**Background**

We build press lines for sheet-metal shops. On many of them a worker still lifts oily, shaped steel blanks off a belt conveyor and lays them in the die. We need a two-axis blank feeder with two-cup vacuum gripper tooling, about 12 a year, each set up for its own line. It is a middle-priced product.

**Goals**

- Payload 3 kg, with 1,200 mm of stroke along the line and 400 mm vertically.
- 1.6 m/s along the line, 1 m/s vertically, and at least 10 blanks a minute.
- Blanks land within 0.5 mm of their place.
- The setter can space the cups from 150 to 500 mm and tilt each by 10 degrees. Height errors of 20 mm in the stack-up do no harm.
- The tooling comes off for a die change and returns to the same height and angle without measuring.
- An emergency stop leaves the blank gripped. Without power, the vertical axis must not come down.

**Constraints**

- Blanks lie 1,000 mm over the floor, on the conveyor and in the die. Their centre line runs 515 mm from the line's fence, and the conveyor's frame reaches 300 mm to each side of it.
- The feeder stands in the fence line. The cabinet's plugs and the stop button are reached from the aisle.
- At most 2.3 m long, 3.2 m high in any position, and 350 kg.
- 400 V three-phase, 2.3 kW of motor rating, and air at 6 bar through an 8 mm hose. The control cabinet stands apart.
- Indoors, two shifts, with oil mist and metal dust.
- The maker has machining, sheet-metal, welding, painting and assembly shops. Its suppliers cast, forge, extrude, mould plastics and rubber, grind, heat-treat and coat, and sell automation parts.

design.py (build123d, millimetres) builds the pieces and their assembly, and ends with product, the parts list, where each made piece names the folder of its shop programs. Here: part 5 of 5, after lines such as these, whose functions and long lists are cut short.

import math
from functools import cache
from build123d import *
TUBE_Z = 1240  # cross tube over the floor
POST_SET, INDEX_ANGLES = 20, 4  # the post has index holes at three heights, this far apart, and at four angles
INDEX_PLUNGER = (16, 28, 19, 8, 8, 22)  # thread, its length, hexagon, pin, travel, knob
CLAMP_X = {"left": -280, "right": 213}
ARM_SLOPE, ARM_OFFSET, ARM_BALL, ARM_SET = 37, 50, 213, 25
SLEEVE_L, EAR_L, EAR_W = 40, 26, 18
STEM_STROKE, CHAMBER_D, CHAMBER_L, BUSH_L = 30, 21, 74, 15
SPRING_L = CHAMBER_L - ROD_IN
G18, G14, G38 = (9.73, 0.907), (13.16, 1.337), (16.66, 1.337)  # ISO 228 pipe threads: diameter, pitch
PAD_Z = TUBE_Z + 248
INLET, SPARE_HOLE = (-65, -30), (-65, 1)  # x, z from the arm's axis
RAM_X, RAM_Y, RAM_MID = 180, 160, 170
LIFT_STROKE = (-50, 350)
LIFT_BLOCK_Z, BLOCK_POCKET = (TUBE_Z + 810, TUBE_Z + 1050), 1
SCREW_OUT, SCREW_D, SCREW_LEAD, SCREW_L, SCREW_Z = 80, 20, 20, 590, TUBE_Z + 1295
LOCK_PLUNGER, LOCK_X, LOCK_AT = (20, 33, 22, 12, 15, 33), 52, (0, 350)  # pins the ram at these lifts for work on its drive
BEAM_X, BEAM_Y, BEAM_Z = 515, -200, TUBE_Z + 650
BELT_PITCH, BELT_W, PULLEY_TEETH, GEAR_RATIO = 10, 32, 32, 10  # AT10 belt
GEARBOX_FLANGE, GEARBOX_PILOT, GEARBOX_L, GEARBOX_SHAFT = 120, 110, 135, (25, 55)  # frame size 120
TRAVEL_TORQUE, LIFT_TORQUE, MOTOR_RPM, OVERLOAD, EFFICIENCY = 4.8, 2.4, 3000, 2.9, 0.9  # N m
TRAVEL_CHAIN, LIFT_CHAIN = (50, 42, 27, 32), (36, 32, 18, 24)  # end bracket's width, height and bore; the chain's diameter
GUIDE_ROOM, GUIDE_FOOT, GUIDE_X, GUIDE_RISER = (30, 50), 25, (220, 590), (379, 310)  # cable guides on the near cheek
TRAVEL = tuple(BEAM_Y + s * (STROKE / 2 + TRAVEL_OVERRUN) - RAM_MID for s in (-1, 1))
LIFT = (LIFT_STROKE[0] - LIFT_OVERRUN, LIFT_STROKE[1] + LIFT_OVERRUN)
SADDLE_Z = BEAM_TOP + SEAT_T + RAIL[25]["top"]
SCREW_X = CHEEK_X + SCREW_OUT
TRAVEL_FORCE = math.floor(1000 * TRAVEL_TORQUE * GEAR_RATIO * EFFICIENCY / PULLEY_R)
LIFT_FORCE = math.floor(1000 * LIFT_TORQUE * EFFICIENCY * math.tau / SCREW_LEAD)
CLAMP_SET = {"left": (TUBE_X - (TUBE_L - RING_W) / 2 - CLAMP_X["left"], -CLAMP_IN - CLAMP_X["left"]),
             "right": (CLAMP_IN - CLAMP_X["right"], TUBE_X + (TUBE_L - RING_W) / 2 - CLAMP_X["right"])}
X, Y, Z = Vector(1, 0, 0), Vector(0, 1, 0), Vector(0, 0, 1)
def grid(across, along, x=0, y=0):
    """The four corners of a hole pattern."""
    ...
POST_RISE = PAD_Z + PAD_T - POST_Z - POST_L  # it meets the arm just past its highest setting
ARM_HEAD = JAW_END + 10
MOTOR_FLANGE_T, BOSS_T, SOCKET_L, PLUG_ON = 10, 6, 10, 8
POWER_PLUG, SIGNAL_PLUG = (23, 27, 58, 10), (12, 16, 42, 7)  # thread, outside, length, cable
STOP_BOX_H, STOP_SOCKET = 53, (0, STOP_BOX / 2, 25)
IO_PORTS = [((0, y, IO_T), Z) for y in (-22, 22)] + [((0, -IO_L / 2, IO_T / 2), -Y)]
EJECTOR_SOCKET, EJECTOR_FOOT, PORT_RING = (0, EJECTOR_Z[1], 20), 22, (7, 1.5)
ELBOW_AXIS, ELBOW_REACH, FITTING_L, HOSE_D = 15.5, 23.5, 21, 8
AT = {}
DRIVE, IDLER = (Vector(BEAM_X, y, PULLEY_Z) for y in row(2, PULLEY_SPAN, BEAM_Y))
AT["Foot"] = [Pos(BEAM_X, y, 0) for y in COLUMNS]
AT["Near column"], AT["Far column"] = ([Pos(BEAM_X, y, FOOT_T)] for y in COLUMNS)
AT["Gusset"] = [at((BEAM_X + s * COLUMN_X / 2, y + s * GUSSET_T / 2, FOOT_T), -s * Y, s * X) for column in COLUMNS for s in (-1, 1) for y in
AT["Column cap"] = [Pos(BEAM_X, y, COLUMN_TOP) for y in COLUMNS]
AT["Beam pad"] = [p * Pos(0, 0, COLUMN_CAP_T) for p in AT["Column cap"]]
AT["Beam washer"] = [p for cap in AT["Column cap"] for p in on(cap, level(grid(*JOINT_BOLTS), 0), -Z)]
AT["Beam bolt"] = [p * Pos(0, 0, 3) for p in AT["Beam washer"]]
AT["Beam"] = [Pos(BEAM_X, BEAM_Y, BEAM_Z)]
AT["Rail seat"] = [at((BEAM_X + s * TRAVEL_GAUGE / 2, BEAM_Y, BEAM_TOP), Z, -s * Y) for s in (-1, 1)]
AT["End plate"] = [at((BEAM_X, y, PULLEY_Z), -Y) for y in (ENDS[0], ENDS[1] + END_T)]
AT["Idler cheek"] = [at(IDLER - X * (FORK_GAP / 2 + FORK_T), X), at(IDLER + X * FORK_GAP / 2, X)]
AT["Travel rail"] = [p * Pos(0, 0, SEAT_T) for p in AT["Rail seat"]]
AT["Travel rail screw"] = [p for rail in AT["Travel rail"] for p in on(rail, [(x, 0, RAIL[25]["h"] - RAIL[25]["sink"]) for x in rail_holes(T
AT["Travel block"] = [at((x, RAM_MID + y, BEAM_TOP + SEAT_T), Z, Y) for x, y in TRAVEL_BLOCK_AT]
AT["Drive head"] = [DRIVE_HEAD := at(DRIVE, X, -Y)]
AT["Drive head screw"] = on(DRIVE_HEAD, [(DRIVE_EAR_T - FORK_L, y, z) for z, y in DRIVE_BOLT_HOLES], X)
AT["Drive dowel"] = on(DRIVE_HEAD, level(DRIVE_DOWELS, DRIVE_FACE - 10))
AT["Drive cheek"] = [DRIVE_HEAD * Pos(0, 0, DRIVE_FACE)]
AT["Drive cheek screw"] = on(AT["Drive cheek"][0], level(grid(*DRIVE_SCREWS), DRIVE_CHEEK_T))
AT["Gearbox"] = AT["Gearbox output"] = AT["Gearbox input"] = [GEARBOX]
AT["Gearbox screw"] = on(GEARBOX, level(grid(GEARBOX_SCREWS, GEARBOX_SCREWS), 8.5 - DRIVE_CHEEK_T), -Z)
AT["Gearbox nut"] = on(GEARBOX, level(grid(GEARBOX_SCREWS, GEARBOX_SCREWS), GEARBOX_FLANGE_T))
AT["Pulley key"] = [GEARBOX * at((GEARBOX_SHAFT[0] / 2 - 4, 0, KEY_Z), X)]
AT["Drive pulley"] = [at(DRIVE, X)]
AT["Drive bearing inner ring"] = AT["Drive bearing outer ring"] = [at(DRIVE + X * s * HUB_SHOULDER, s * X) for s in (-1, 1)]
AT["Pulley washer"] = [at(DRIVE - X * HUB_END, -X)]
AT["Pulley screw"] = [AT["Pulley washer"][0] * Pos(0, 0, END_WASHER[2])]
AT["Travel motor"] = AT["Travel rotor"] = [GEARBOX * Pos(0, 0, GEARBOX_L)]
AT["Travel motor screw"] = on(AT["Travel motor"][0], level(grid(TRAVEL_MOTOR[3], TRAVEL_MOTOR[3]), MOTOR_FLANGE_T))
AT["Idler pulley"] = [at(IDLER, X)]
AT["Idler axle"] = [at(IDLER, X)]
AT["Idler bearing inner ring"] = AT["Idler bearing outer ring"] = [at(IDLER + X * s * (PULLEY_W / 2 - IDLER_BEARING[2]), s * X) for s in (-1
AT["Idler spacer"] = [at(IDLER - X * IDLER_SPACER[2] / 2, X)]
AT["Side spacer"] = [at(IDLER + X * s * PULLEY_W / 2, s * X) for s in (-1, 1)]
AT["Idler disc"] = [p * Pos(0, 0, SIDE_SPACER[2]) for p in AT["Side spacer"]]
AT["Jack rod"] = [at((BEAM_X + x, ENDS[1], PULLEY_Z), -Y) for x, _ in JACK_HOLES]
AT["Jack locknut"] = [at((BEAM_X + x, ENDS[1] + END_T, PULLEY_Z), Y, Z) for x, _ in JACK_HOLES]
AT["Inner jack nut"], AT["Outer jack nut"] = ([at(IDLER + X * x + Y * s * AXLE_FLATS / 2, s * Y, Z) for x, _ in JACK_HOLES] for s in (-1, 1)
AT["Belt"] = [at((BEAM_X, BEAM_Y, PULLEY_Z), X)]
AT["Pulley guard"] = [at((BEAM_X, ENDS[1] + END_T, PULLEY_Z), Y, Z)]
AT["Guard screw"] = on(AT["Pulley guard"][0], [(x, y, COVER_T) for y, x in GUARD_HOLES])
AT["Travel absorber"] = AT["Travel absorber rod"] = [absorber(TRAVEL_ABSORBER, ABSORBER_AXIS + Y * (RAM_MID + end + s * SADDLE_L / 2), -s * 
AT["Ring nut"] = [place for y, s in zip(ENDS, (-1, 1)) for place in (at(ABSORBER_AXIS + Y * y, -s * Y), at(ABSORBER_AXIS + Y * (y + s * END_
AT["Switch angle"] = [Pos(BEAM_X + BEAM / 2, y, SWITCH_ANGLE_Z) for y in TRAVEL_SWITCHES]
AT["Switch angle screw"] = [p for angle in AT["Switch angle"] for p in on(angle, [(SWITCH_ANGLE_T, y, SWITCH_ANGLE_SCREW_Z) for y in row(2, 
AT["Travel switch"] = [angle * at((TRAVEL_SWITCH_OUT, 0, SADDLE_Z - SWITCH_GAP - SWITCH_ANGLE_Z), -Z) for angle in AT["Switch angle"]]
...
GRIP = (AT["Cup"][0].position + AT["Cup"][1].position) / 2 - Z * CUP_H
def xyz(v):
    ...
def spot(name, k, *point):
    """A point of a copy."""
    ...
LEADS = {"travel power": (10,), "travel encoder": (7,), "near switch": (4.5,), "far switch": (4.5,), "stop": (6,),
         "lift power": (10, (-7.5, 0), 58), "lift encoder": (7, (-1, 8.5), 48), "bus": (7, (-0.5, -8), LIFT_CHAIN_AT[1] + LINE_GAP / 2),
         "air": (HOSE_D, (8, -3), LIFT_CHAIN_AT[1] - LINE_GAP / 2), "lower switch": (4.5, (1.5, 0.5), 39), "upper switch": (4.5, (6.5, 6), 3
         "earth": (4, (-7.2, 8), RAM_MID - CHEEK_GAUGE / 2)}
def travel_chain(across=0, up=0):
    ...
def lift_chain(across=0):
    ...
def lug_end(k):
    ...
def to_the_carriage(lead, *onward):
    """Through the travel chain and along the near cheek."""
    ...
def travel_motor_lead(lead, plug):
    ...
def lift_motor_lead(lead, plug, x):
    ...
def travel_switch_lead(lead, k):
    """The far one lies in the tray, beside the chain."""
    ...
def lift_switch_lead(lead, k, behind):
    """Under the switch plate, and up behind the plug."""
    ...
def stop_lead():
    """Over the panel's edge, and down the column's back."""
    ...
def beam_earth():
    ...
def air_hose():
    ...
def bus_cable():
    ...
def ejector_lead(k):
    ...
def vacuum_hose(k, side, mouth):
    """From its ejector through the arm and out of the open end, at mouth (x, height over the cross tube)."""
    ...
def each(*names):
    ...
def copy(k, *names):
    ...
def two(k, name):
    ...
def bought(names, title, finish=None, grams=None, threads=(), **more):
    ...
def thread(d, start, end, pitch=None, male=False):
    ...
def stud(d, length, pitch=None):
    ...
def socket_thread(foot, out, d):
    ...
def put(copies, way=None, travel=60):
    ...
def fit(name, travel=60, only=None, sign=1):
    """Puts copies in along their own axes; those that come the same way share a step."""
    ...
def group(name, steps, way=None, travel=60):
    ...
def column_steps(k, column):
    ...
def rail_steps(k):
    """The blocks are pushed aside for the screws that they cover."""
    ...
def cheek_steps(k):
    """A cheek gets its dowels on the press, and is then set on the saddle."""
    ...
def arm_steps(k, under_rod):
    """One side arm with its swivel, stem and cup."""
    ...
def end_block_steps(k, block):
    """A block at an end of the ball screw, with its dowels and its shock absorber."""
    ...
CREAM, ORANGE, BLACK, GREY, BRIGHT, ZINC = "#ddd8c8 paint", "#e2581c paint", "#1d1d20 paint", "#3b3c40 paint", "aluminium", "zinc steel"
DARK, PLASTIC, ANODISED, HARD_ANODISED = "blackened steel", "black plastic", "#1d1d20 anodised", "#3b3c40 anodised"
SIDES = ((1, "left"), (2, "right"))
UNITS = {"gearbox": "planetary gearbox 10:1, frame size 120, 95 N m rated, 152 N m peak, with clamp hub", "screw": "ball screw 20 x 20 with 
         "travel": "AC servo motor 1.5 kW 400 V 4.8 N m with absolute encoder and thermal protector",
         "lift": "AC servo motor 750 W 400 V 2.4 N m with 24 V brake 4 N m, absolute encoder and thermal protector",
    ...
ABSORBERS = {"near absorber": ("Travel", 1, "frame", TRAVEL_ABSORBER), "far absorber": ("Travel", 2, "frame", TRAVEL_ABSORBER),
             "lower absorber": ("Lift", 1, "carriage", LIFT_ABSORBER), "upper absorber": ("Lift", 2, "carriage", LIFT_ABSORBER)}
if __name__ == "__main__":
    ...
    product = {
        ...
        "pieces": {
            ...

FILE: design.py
            **bought("Socket nut", "panel nut M16 x 1.5", "nickel", 3, [thread(16, (0, 0, 0), (0, 0, 2.8), 1.5)]),
            **bought("Stop box", UNITS["stop"], "#e8c81e plastic", 160, [socket_thread(STOP_SOCKET, Y, SIGNAL_PLUG[0])]),
            **bought("Stop button", UNITS["stop"], "#c0281e plastic", 30),
            **bought("Power plug", "keyed plug M23, 8 poles, 630 V 20 A", "nickel", 110, [thread(POWER_PLUG[0], (0, 0, 0), (0, 0, PLUG_ON), 1)]),
            **bought("Encoder plug, Switch plug, Stop plug, IO plug, Ejector plug", "keyed plug M12, 30 V 2 A", PLASTIC, 16, [thread(SIGNAL_PLUG[0], (0, 0, 0), (0, 0, PLUG_ON), 1)]),
            **bought("IO block", "IO-Link hub 24 V 2 A, two M12 ports", PLASTIC, 150, [socket_thread(foot, out, SIGNAL_PLUG[0]) for foot, out in IO_PORTS]),
            **bought("Ejector", "compact ejector with suction and blow-off valves, built-in non-return valve and vacuum switch, 24 V 4 W, 6 bar", "#9a9da2 plastic", 210, [socket_thread(EJECTOR_SOCKET, Y, SIGNAL_PLUG[0])]),
            **bought("Cable tie", "cable tie 3.6", PLASTIC, 1, material="PA6"),
            **bought("Gallery plug", "screw plug G1/8 with sealing ring", "nickel", 6, [stud(G18[0], 6, G18[1])]),
            **bought("Inlet elbow", "push-in elbow G1/4 for 8 mm hose", PLASTIC, 18, [stud(G14[0], 7, G14[1])]),
            **bought("Stem elbow", "push-in elbow G1/8 for 8 mm hose", PLASTIC, 14, [stud(G18[0], 6, G18[1])]),
            **bought("Vacuum fitting", "push-in fitting G1/8 for 8 mm hose", "nickel", 14, [stud(G18[0], 6, G18[1])]),
            **bought("Plunger body", UNITS["plunger"], DARK, 35, [stud(*INDEX_PLUNGER[:2], 1.5)]),
            **bought("Plunger pin", UNITS["plunger"], PLASTIC, 35),
            **bought("Lock body", UNITS["lock"], DARK, 66, [stud(*LOCK_PLUNGER[:2], 1.5)]),
            **bought("Lock pin", UNITS["lock"], PLASTIC, 66),
            **bought("Cup insert", UNITS["cup"], BRIGHT, 22, [thread(G38[0], (0, 0, 0), (0, 0, -10), G38[1])]),
            **bought("Cup", UNITS["cup"], "#e6c812 plastic", 45, material="rubber NBR"),
        },
        "bodies": {
            "frame": each("Beam"),
            "drive pulley": each("Gearbox output", "Pulley key", "Drive pulley", "Drive bearing inner ring", "Pulley washer", "Pulley screw"),
            "travel rotor": each("Travel rotor", "Gearbox input"),
            "idler": each("Idler pulley", "Idler bearing outer ring"),
            "stop button": each("Stop button"),
            "carriage": each("Saddle", "Travel block", "Travel block screw", "Belt anchor", "Belt clamp", "Belt clamp screw", "Anchor screw", "Saddle chain screw", "Cheek",
                             "Cheek foot screw", "Saddle dowel", "Lift plate", "Cheek front screw", "Plate dowel", "Lift block", "Lift block screw", "Tail block screw",
                             "Bearing block screw", "Switch plate", "Switch plate screw", "Lift switch", "Lift switch nut", "Lock body", "Bearing block", "Tail block",
                             "Thrust bearing outer ring", "Tail bearing outer ring", "Bearing cap", "Bearing cap screw", "Motor bell", "Bell screw", "Lift motor", "Lift motor screw",
                             "Lift absorber", "Lift absorber nut", "Screw cover", "Cover screw", "Cheek chain bracket", "Cheek bracket screw", "Cheek chain screw")
                        + each("Cable guide")[1:] + each("Cable guide screw")[1:] + each("Switch plug")[2:]
                        + copy(2, "Power plug", "Encoder plug", "Travel chain end", "Earth screw") + ["Lift chain end-1", "Earth lug-4", "Earth washer-3"],
            **{body: copy(k, f"{axis} absorber rod") for body, (axis, k, _, _) in ABSORBERS.items()},
            "lock pin": each("Lock pin"),
            "ball screw": each("Ball screw", "Thrust bearing inner ring", "Tail bearing inner ring", "Circlip", "Screw spacer", "Locknut", "Coupling", "Lift rotor"),
            "ram": each("Ram", "Ram foot", "Ram foot screw", "Ram foot dowel", "Ram front", "Ram front screw", "Ram shell", "Shell screw", "Clinch nut", "Ram cap", "Ram cap screw",
                        "Lift cam", "Cam screw", "Lift rail", "Lift rail screw", "Nut bracket", "Nut bracket screw", "Nut bracket dowel",
                        "Ball nut", "Ball nut screw", "Port plate", "Port plate screw", "Slot screw", "Ram chain bracket", "Ram bracket screw",
                        "Ram chain screw", "IO block", "IO block screw", "IO plug", "Ram grommet", "Cable tie", "Adapter plate", "Adapter screw", "Adapter dowel", "Bracket arm", "Clamp pad",
                        "Upright plate", "Air manifold", "Manifold screw", "Gallery plug", "Inlet elbow", "Vacuum fitting", "Ejector", "Ejector screw", "Ejector seal",
                        "Ejector plug", "Flange clamp", "Flange screw", "Flange dowel", "Clamp cap", "Pinch screw", "Plunger nut", "Plunger body") + copy(2, "Lift chain end"),
            "index pin": each("Plunger pin"),
            "post": each("Post", "Tee front", "Tee back", "Tee screw", "Tenon screw", "Cross tube"),
            **{f"{side} clamp": copy(k, "Cross clamp", "Ring screw", "Sleeve screw") for k, side in SIDES},
            **{f"{side} arm": copy(k, "Side arm", "Swivel cap") + each("Swivel screw")[2 * k - 2:2 * k] for k, side in SIDES},
            **{f"{side} swivel": copy(k, "Ball stud", "Stud pin", "Stem housing", "Guide pin", "Lower bush", "Upper bush", "Stem spring") for k, side in SIDES},
            **{f"{side} stem": copy(k, "Stem rod", "Stem nut", "Stem locknut", "Stem elbow", "Cup seal", "Cup insert", "Cup") + each(under)
               for (k, side), under in zip(SIDES, ("Sensor flag", "Cup washer"))},
        },
        # Screws are set with thread locker, but for the earth points and the clamps.
        # Torques: tee and post clamp, M10, 30 N m; the post's tenon, M8, 20 N m; cross clamps, M8, 15 N m; swivels, M6, 5 N m.
        "joins": [
            *[[f"{column}-1", other, "weld"] for k, column in ((1, "Near column"), (2, "Far column"))
              for other in copy(k, "Foot", "Column cap") + each("Gusset")[4 * k - 4:4 * k]],
            *[[f"Foot-{(n + 3) // 4}", f"Gusset-{n}", "weld"] for n in range(1, 9)],
            *[["Beam-1", other, "weld"] for other in each("Beam pad", "Rail seat", "End plate")],
            *[["End plate-2", cheek, "weld"] for cheek in each("Idler cheek")],
            *[["Bracket arm-1", other, "weld"] for other in each("Adapter plate", "Clamp pad", "Upright plate")],
            *[["Idler pulley-1", ring, "press"] for ring in each("Idler bearing outer ring")],
            # Journals (k5), bushes and dowels (m6) are sold a few thousandths over their seats, and are drawn at nominal size
            # Shoulders, a locknut, a circlip and blind holes keep bearings and dowels in; the guide pins hold by their grooves, which aren't drawn
            *[["Ball screw-1", ring, "press"] for ring in each("Thrust bearing inner ring", "Tail bearing inner ring")],
            *[["Drive pulley-1", ring, "press"] for ring in each("Drive bearing inner ring")],
            *[[f"Stem housing-{k}", held, "press"] for k, _ in SIDES for held in copy(k, "Lower bush", "Upper bush", "Guide pin", "Ball stud", "Stud pin")],
            *[[*copy(k, "Ball stud", "Stud pin"), "press"] for k, _ in SIDES],
            *[[plate, held, "press"] for plate, name in (("Drive head-1", "Drive dowel"), ("Nut bracket-1", "Nut bracket dowel"),
                                                         ("Ram-1", "Ram foot dowel"), ("Ram foot-1", "Adapter dowel"), ("Ram shell-1", "Clinch nut"),
                                                         ("Clamp pad-1", "Flange dowel")) for held in each(name)],
            *[[cheek, held, "press"] for k, cheek in enumerate(each("Cheek"), 1) for held in two(k, "Saddle dowel")],
            *[[edge, held, "press"] for k, edge in enumerate(each("Cheek", "Tail block", "Bearing block"), 1) for held in two(k, "Plate dowel")],
            ["Gearbox input-1", "Travel rotor-1", "clamp"], ["Coupling-1", "Ball screw-1", "clamp"], ["Coupling-1", "Lift rotor-1", "clamp"],
            *[[half, "Cross tube-1", "clamp"] for half in each("Tee front", "Tee back")],
            ["Ram grommet-1", "Ram shell-1", "snap"],
        ],

        "joints": [
            {"name": "travel", "type": "slide", "on": "frame", "moves": "carriage", "at": [BEAM_X, RAM_MID, SADDLE_Z], "axis": [0, 1, 0], "range": list(TRAVEL)},
            {"name": "lift", "type": "slide", "on": "carriage", "moves": "ram", "at": [0, RAM_MID, LIFT_BLOCK_Z[0]], "axis": [0, 0, 1], "range": list(LIFT)},
            *[{"name": body, "type": "hinge", "on": "frame", "moves": body, "at": xyz(centre), "axis": [1, 0, 0]}
              for body, centre in (("drive pulley", DRIVE), ("travel rotor", DRIVE), ("idler", IDLER))],
            {"name": "ball screw", "type": "hinge", "on": "carriage", "moves": "ball screw", "at": [SCREW_X, RAM_MID, SCREW_Z], "axis": [0, 0, 1]},
            {"name": "stop button", "type": "slide", "on": "frame", "moves": "stop button", "at": xyz(AT["Stop box"][0].position), "axis": [-1, 0, 0], "range": [0, 5],
             "holds_by": ["Stop box-1", "Stop button-1"]},
            {"name": "index pin", "type": "slide", "on": "ram", "moves": "index pin", "at": xyz(AT["Plunger pin"][0].position), "axis": [0, 1, 0], "range": [0, INDEX_PLUNGER[4]], "holds_by": "hand"},
            {"name": "lock pin", "type": "slide", "on": "carriage", "moves": "lock pin", "at": xyz(AT["Lock pin"][0].position), "axis": [0, 1, 0], "range": [0, LOCK_PLUNGER[4]],
             "holds_by": ["Lock body-1", "Lock pin-1"]},
            *[{"name": body, "type": "slide", "on": carrier, "moves": body, "at": xyz(AT[f"{axis} absorber"][k - 1].position), "axis": xyz(-AT[f"{axis} absorber"][k - 1].z_axis.direction),
               "range": [0, size[2]], "holds_by": copy(k, f"{axis} absorber", f"{axis} absorber rod")} for body, (axis, k, carrier, size) in ABSORBERS.items()],
            # For a large turn of the post or a clamp, the setter unplugs the two hoses and cuts new ones.
            {"name": "post", "type": "turn-slide", "on": "ram", "moves": "post", "at": [0, 0, PAD_Z], "axis": [0, 0, 1],
             "range": {"slide": [-POST_SET, POST_RISE], "turn": [-180, 180]}, "after": {"index pin": INDEX_PLUNGER[4]}, "holds_by": ["Clamp cap-1", "Post-1"], "comes_out": True},
            *[joint for (k, side), (ball, inward) in zip(SIDES, BALLS) for joint in (
                {"name": f"{side} clamp", "type": "turn-slide", "on": "post", "moves": f"{side} clamp", "at": [CLAMP_X[side], 0, TUBE_Z], "axis": [1, 0, 0],
                 "range": {"slide": list(CLAMP_SET[side]), "turn": [-180, 180]}, "holds_by": [f"Cross clamp-{k}", "Cross tube-1"], "comes_out": True},
                {"name": f"{side} arm", "type": "turn-slide", "on": f"{side} clamp", "moves": f"{side} arm", "at": xyz(ball), "axis": xyz(ARM_WAY),
                 "range": {"slide": [ARM_HEAD + SLEEVE_L / 2 - ARM_BALL, ARM_SET], "turn": [-180, 180]}, "holds_by": [f"Cross clamp-{k}", f"Side arm-{k}"], "comes_out": True},
                {"name": f"{side} swivel", "type": "ball", "on": f"{side} arm", "moves": f"{side} swivel", "at": xyz(ball), "axis": xyz(inward),
                 "range": {"tilt": [-15, 15], "lean": [-15, 15], "turn": [-90, 90]}, "holds_by": [f"Swivel cap-{k}", f"Ball stud-{k}"]},
                {"name": f"{side} stem", "type": "slide", "on": f"{side} swivel", "moves": f"{side} stem", "at": xyz(AT["Stem housing"][k - 1].position), "axis": [0, 0, 1],
                 "range": [0, STEM_STROKE]})],
        ],
        # The switches trip 5 past the stroke. The ranges end where the shock absorbers are met; rails, chains and slot leave room for their whole stroke.
        # Travel at 1.6 m/s: 120 J of motion, and 123 J more if the motor drives on at its peak, against 310 J.
        # Lift at 1 m/s: 35 J of motion, and 58 J more from the motor's peak and the ram's weight, against 136 J.
        "stops": [
            *[{"joint": joint, "at": end, "between": [striker, rod]} for joint, ends, striker in (("travel", TRAVEL, "Saddle-1"), ("lift", LIFT, "Nut bracket-1"))
              for end, rod in zip(ends, each(f"{joint.title()} absorber rod"))],
            *[{"joint": body, "at": end, "between": copy(k, f"{axis} absorber rod", f"{axis} absorber")} for body, (axis, k, _, size) in ABSORBERS.items() for end in (0, size[2])],
            *[{"joint": "lock pin", "at": end, "between": ["Lock pin-1", "Lock body-1"]} for end in (0, LOCK_PLUNGER[4])],
            *[{"joint": "stop button", "at": end, "between": ["Stop button-1", "Stop box-1"]} for end in (0, 5)],
            *[{"joint": "index pin", "at": end, "between": ["Plunger pin-1", "Plunger body-1"]} for end in (0, INDEX_PLUNGER[4])],
            {"joint": "post.slide", "at": POST_RISE, "between": ["Post-1", "Bracket arm-1"]},
            *[{"joint": f"{side} stem", "at": end, "between": copy(k, *pair)} for k, side in SIDES
              for end, pair in ((0, ("Stem nut", "Stem housing")), (STEM_STROKE, ("Stem rod", "Upper bush")))],
        ],
        "couples": [
            *[{"follows": body, "drive": "travel", "ratio": -360 / (PULLEY_TEETH * BELT_PITCH), "between": [pulley, clamp], "belt": "Belt-1"}
              for body, pulley, clamp in zip(("drive pulley", "idler"), each("Drive pulley", "Idler pulley"), each("Belt clamp"))],
            {"follows": "travel rotor", "drive": "drive pulley", "ratio": GEAR_RATIO, "between": ["Gearbox input-1", "Gearbox output-1"], "unit": True},
            {"follows": "ball screw", "drive": "lift", "ratio": -360 / SCREW_LEAD, "between": ["Ball screw-1", "Ball nut-1"], "unit": True},
        ],
        "drives": [
            {"joint": "travel", "by": ["Travel motor-1", "Travel rotor-1"], "rated": TRAVEL_FORCE, "peak": math.floor(OVERLOAD * TRAVEL_FORCE),
             "speed": MOTOR_RPM / 60 / GEAR_RATIO * PULLEY_TEETH * BELT_PITCH},
            {"joint": "lift", "by": ["Lift motor-1", "Lift rotor-1"], "rated": LIFT_FORCE, "peak": math.floor(OVERLOAD * LIFT_FORCE),
             "speed": MOTOR_RPM / 60 * SCREW_LEAD, "brake": True},
        ],
        "tools": [{"on": "Cup-1", "at": xyz(GRIP), "payload_kg": 3}],  # both cups share the blank
        "springs": [{"copy": f"Stem spring-{k}", "from": [f"{side} stem", xyz(spot("Stem spring", k - 1, 0, 0, 0))],
                     "to": [f"{side} swivel", xyz(spot("Stem spring", k - 1, 0, 0, SPRING_L))]} for k, side in SIDES],
        # The cabinet stands apart; its leads plug into the panel on the beam's back, where the travel chain begins.
        # Each lead of the robot lies in the open, and has a socket that comes off the panel at one end and a plug at the other.
        # Supply rails: 400 V three-phase, from the isolator and a 16 A breaker to both servo drives; 24 V, 5 A, from the cabinet's supply, fused 2 A a socket; air at 6 bar.
        # Earth: each motor by the fourth core of its lead; the cabinet's 10 mm2 lead lands on the panel's stud, and leads of 4 mm2 go on to beam and carriage.
        # The columns are bonded through their bare bolted seats; the ram carries only 24 V.
        # Travel motor, 3.5 A rated, 11 A peak: drive 1, by "travel power" (4 x 1.5, 20 A plugs); its encoder, 5 V 0.2 A from drive 1, by "travel encoder".
        # Lift motor, 2 A rated, 6 A peak: drive 2, by "lift power" (4 x 1.5 + 2 x 0.5); the pair feeds the brake, 24 V 0.4 A, from drive 2's brake output.
        # Lift encoder, 5 V 0.2 A: drive 2, by "lift encoder".
        # Four end switches, 24 V 10 mA: the limit inputs of the drives, by "near switch", "far switch", "lower switch" and "upper switch".
        # Ejectors, each with two valves and a vacuum switch, 24 V 0.2 A: ports of the IO block on the ram, which "bus" feeds from the PLC's IO-Link master.
        # Stop button, two NC contacts, 24 V: the safety relay, by "stop"; it stops both drives, then cuts them (STO) and drops the brake; the vacuum stays on.
        # The line's gate interlocks and the stop buttons at its desk and fence lie in the same two channels
        "cables": [
            *[{"d": LEADS[lead][0], "finish": finish, "through": route} for lead, finish, route in (
                ("travel power", "#e07818 plastic", travel_motor_lead("travel power", "Power plug")),
                ("travel encoder", "#3c8c46 plastic", travel_motor_lead("travel encoder", "Encoder plug")),
                ("lift power", "#e07818 plastic", lift_motor_lead("lift power", "Power plug", GUIDE_RISER[0] - 9)),
                ("lift encoder", "#3c8c46 plastic", lift_motor_lead("lift encoder", "Encoder plug", GUIDE_RISER[0] + 9)),
                ("near switch", "black rubber", travel_switch_lead("near switch", 0)),
                ("far switch", "black rubber", travel_switch_lead("far switch", 1)),
                ("lower switch", "black rubber", lift_switch_lead("lower switch", 3, 50)),
                ("upper switch", "black rubber", lift_switch_lead("upper switch", 2, 32)),
                ("stop", "black rubber", stop_lead()),
                ("earth", "#9ab81e plastic", beam_earth()),
                ("earth", "#9ab81e plastic", to_the_carriage("earth", lug_end(3))),
                ("bus", "black rubber", bus_cable()),
                ("air", "#b8281e plastic", air_hose()))],
            {"d": TRAVEL_CHAIN[3], "finish": PLASTIC, "through": travel_chain()},
            {"d": LIFT_CHAIN[3], "finish": PLASTIC, "through": lift_chain()},
            *[{"d": SIGNAL_PLUG[3], "finish": "black rubber", "through": ejector_lead(k)} for k in (0, 1)],
            {"d": HOSE_D, "finish": PLASTIC, "through": vacuum_hose(0, "left", (-12, 278))},
            {"d": HOSE_D, "finish": PLASTIC, "through": vacuum_hose(1, "right", (4, 288))},
        ],
        "order": [
            *group("near column", column_steps(1, "Near column")), *group("far column", column_steps(2, "Far column"), Z),
            *group("beam", put("Beam-1") + put(each("Beam pad"), -Z) + put(each("Rail seat"), Z) + put("End plate-1", -Y) + put("End plate-2", Y) + put(each("Idler cheek"), Y), Z),
            *fit("Beam washer", 20), *fit("Beam bolt", 45),
            *rail_steps(1), *rail_steps(2),
            *group("travel drive", put(each("Gearbox", "Gearbox output", "Gearbox input")) + fit("Pulley key", 20) + put("Drive cheek-1", -X, 70) + fit("Gearbox screw", 50)
                   + [{"put": [nut], "path": [[15, 0, 0], [0, y, z]]} for nut, (y, z) in zip(each("Gearbox nut"), grid(GEARBOX_FLANGE, GEARBOX_FLANGE))]
                   + group("drive pulley", put("Drive pulley-1") + put(copy(1, "Drive bearing inner ring", "Drive bearing outer ring"), -X, 30)
                           + put(copy(2, "Drive bearing inner ring", "Drive bearing outer ring"), X, 30), -X, 70)
                   + fit("Pulley washer", 20) + fit("Pulley screw", 70) + group("drive head", put("Drive head-1") + fit("Drive dowel", 20), -X, 100) + fit("Drive cheek screw", 50)
                   + put(each("Travel motor", "Travel rotor"), X) + fit("Travel motor screw", 200), -Y),
            *fit("Drive head screw", 40),
            *put(each("Jack rod"), Y, 30), *put(each("Jack locknut"), Y, 110), *put(each("Inner jack nut"), Y, 60),
            *group("idler", put("Idler pulley-1") + put(copy(1, "Idler bearing inner ring", "Idler bearing outer ring"), -X, 30) + put("Idler spacer-1", X, 40)
                   + put(copy(2, "Idler bearing inner ring", "Idler bearing outer ring"), X, 30) + put("Idler axle-1", X, 110) + fit("Side spacer", 60) + fit("Idler disc", 60), Y, 130),
            *put(each("Outer jack nut"), Y, 30),
            *put(copy(1, "Travel absorber", "Travel absorber rod"), -Y, 110), *put(copy(2, "Travel absorber", "Travel absorber rod"), Y, 110),
            *fit("Ring nut", 110, [1, 3]), *fit("Ring nut", 110, [2, 4]),
            *put(each("Switch angle"), X), *fit("Switch angle screw", 15), *put(each("Travel switch"), Z, 40), *fit("Travel switch nut", 50),
            *put("Chain tray-1", X), *fit("Tray screw", 15),
            *group("panel", put("Socket panel-1") + fit("Power socket", 30, sign=-1) + fit("Signal socket", 30, sign=-1) + fit("Air bulkhead", 30, sign=-1)
                   + fit("Power socket nut", 30) + fit("Socket nut", 30)
                   + fit("Earth lug", 30, [1]) + fit("Earth lug", 30, [2]) + fit("Earth washer", 30, [1]) + fit("Earth stud", 40) + fit("Earth nut", 30, [1]) + fit("Earth nut", 30, [2]), X),
            *fit("Panel screw", 15), *fit("Earth lug", 20, [3]), *fit("Earth washer", 20, [2]), *fit("Earth screw", 20, [1]),
            *put(each("Stop box", "Stop button"), X), *fit("Stop box screw", 70), *fit("Stop plug", 20),
            # The belt is drawn through the empty beam, and its ends are clamped in full view. With the saddle on, the jack nuts tension it.
            {"put": each("Belt"), "in_place": "threaded"}, *put(each("Belt clamp"), -Z, 10), *put(each("Belt anchor"), Z, 20), *fit("Belt clamp screw", 35),
            *group("carriage", put("Saddle-1") + cheek_steps(1) + cheek_steps(2) + fit("Cheek foot screw", 45), Z, 400),
            *fit("Travel block screw", 30), *fit("Anchor screw", 35), *fit("Pulley guard", 150), *fit("Guard screw", 20),
            # The lift unit is built lying on the bench, and hung on the cheeks as one. The ball nut's screws are tightened last, after a run from end to end.
            *group("lift unit", put("Ram-1") + fit("Ram foot dowel", 20, sign=-1) + group("ram foot", put("Ram foot-1") + fit("Adapter dowel", 30, sign=-1), -Z, 30) + fit("Ram foot screw", 55)
                   + put("Ram front-1", -Y) + fit("Ram front screw", 35) + fit("Slot screw", 35)
                   + group("shell", put("Ram shell-1") + fit("Clinch nut", 10) + fit("Ram grommet", 20), Y) + fit("Shell screw", 20)
                   + fit("Lift rail", 30) + fit("Lift rail screw", 35) + put(["Lift block-1", "Lift block-3"], Z, 450) + put(["Lift block-2", "Lift block-4"], Z, 200)
                   + fit("Ram cap") + fit("Ram cap screw", 20) + fit("Port plate") + fit("Port plate screw", 35) + fit("Lift cam", 20) + fit("Cam screw", 30)
                   + fit("IO block") + fit("IO block screw", 40) + fit("IO plug", 20)
                   + put("Lift plate-1", X, 30) + fit("Lift block screw", 30)
                   + group("lift drive", put(each("Ball screw", "Ball nut")) + put("Nut bracket-1", Z, 550) + fit("Ball nut screw", 25) + fit("Nut bracket dowel", 25, sign=-1)
                           + put(each("Tail bearing inner ring", "Tail bearing outer ring"), -Z, 30) + put("Circlip-1", -Z, 10)
                           + group("tail block", end_block_steps(1, "Tail block"), -Z, 60) + group("bearing block", end_block_steps(2, "Bearing block"), Z, 120)
                           + [step for k in (1, 2) for step in put(copy(k, "Thrust bearing inner ring", "Thrust bearing outer ring"), Z, 70)]
                           + fit("Bearing cap") + fit("Bearing cap screw", 25) + fit("Screw spacer") + fit("Locknut") + fit("Coupling")
                           + fit("Motor bell", 100) + fit("Bell screw", 45) + put(each("Lift motor", "Lift rotor"), Z) + fit("Lift motor screw", 200), X, 70)
                   + fit("Tail block screw", 55) + fit("Bearing block screw", 45) + fit("Nut bracket screw", 70) + put("Screw cover-1", X, 130) + fit("Cover screw", 20), -X, 200),
            *fit("Cheek front screw", 45), *fit("Ram chain bracket"), *fit("Ram bracket screw", 25),
            *fit("Switch plate"), *fit("Switch plate screw", 35), *fit("Lift switch", 40), *fit("Lift switch nut", 50), *fit("Switch plug", 20), *put(each("Lock body", "Lock pin"), -Y, 50),
            *fit("Cheek chain bracket"), *fit("Cheek bracket screw", 25), *put(each("Lift chain end"), -Y), *fit("Cheek chain screw", 20), *fit("Ram chain screw", 20),
            *fit("Cable guide", 20), *fit("Cable guide screw", 70), *fit("Earth lug", 20, [4]), *fit("Earth washer", 20, [3]), *fit("Earth screw", 20, [2]),
            *fit("Travel chain end"), *fit("Tray chain screw", 20), *fit("Saddle chain screw", 30), *fit("Power plug", 20), *fit("Encoder plug", 20),
            *group("bracket", put("Bracket arm-1") + put("Adapter plate-1", Z) + put("Clamp pad-1", -Z) + put("Upright plate-1", Y) + fit("Flange dowel", 20, sign=-1), -Z),
            *fit("Adapter screw", 40),
            *group("manifold", put("Air manifold-1") + fit("Gallery plug", 20) + fit("Vacuum fitting", 20) + fit("Ejector seal", 20) + fit("Ejector", 20)
                   + fit("Ejector screw", 90) + fit("Ejector plug", 20), Y),
            *fit("Manifold screw", 40), *fit("Inlet elbow", 14),
            *put("Flange clamp-1", -Z), *fit("Flange screw", 130), *put("Clamp cap-1", -Z, 90), *fit("Pinch screw", 60), *put("Post-1", -Z, 110),
            *group("plunger", put(each("Plunger body", "Plunger pin")) + put("Plunger nut-1", -Y, 40), Y, 40),
            *put("Tee back-1", Y), *fit("Tenon screw", 45), *put("Cross tube-1", -Y), *put("Tee front-1", -Y), *fit("Tee screw", 70),
            *put("Cross clamp-1", -X, 130), *put("Cross clamp-2", X, 150), *fit("Ring screw", 35), *fit("Sleeve screw", 30),
            *group("left arm", arm_steps(1, "Sensor flag-1"), ARM_WAY, 90), *group("right arm", arm_steps(2, "Cup washer-1"), ARM_WAY, 90),
            {"put": each("Cable tie"), "in_place": "tied"},
        ],
        "show": [
            {"move": {"lift": LIFT_STROKE[0] + 10}, "seconds": 0.5}, {"move": {"lift": 300}, "seconds": 0.9}, {"move": {"travel": -900}, "seconds": 1.3},
            {"move": {"lift": 0}, "seconds": 0.8}, {"move": {"lift": 300}, "seconds": 0.7}, {"move": {"travel": 0}, "seconds": 1.2}, {"move": {"lift": 0}, "seconds": 0.8},
        ],
        "spec": {
            "grams": 300000,
            "volts": 400, "watts": 2300,
            "flows": [*[{"of": "air", "bar": 6, "in": xyz(spot("Inlet elbow", 0, ELBOW_REACH - 3, 0, ELBOW_AXIS)), "out": xyz(spot("Ejector", k, 0, INLET[1], 8)), "bore": 4} for k in (0, 1)],
                      # The cups work at 0.6 bar below the room's pressure
                      *[{"of": "air", "bar": 0.6, "in": xyz(spot("Cup", k, 0, 0, -9)), "out": xyz(spot("Stem elbow", k, ELBOW_REACH - 3, 0, ELBOW_AXIS)), "bore": 4} for k in (0, 1)]],
        },
    }
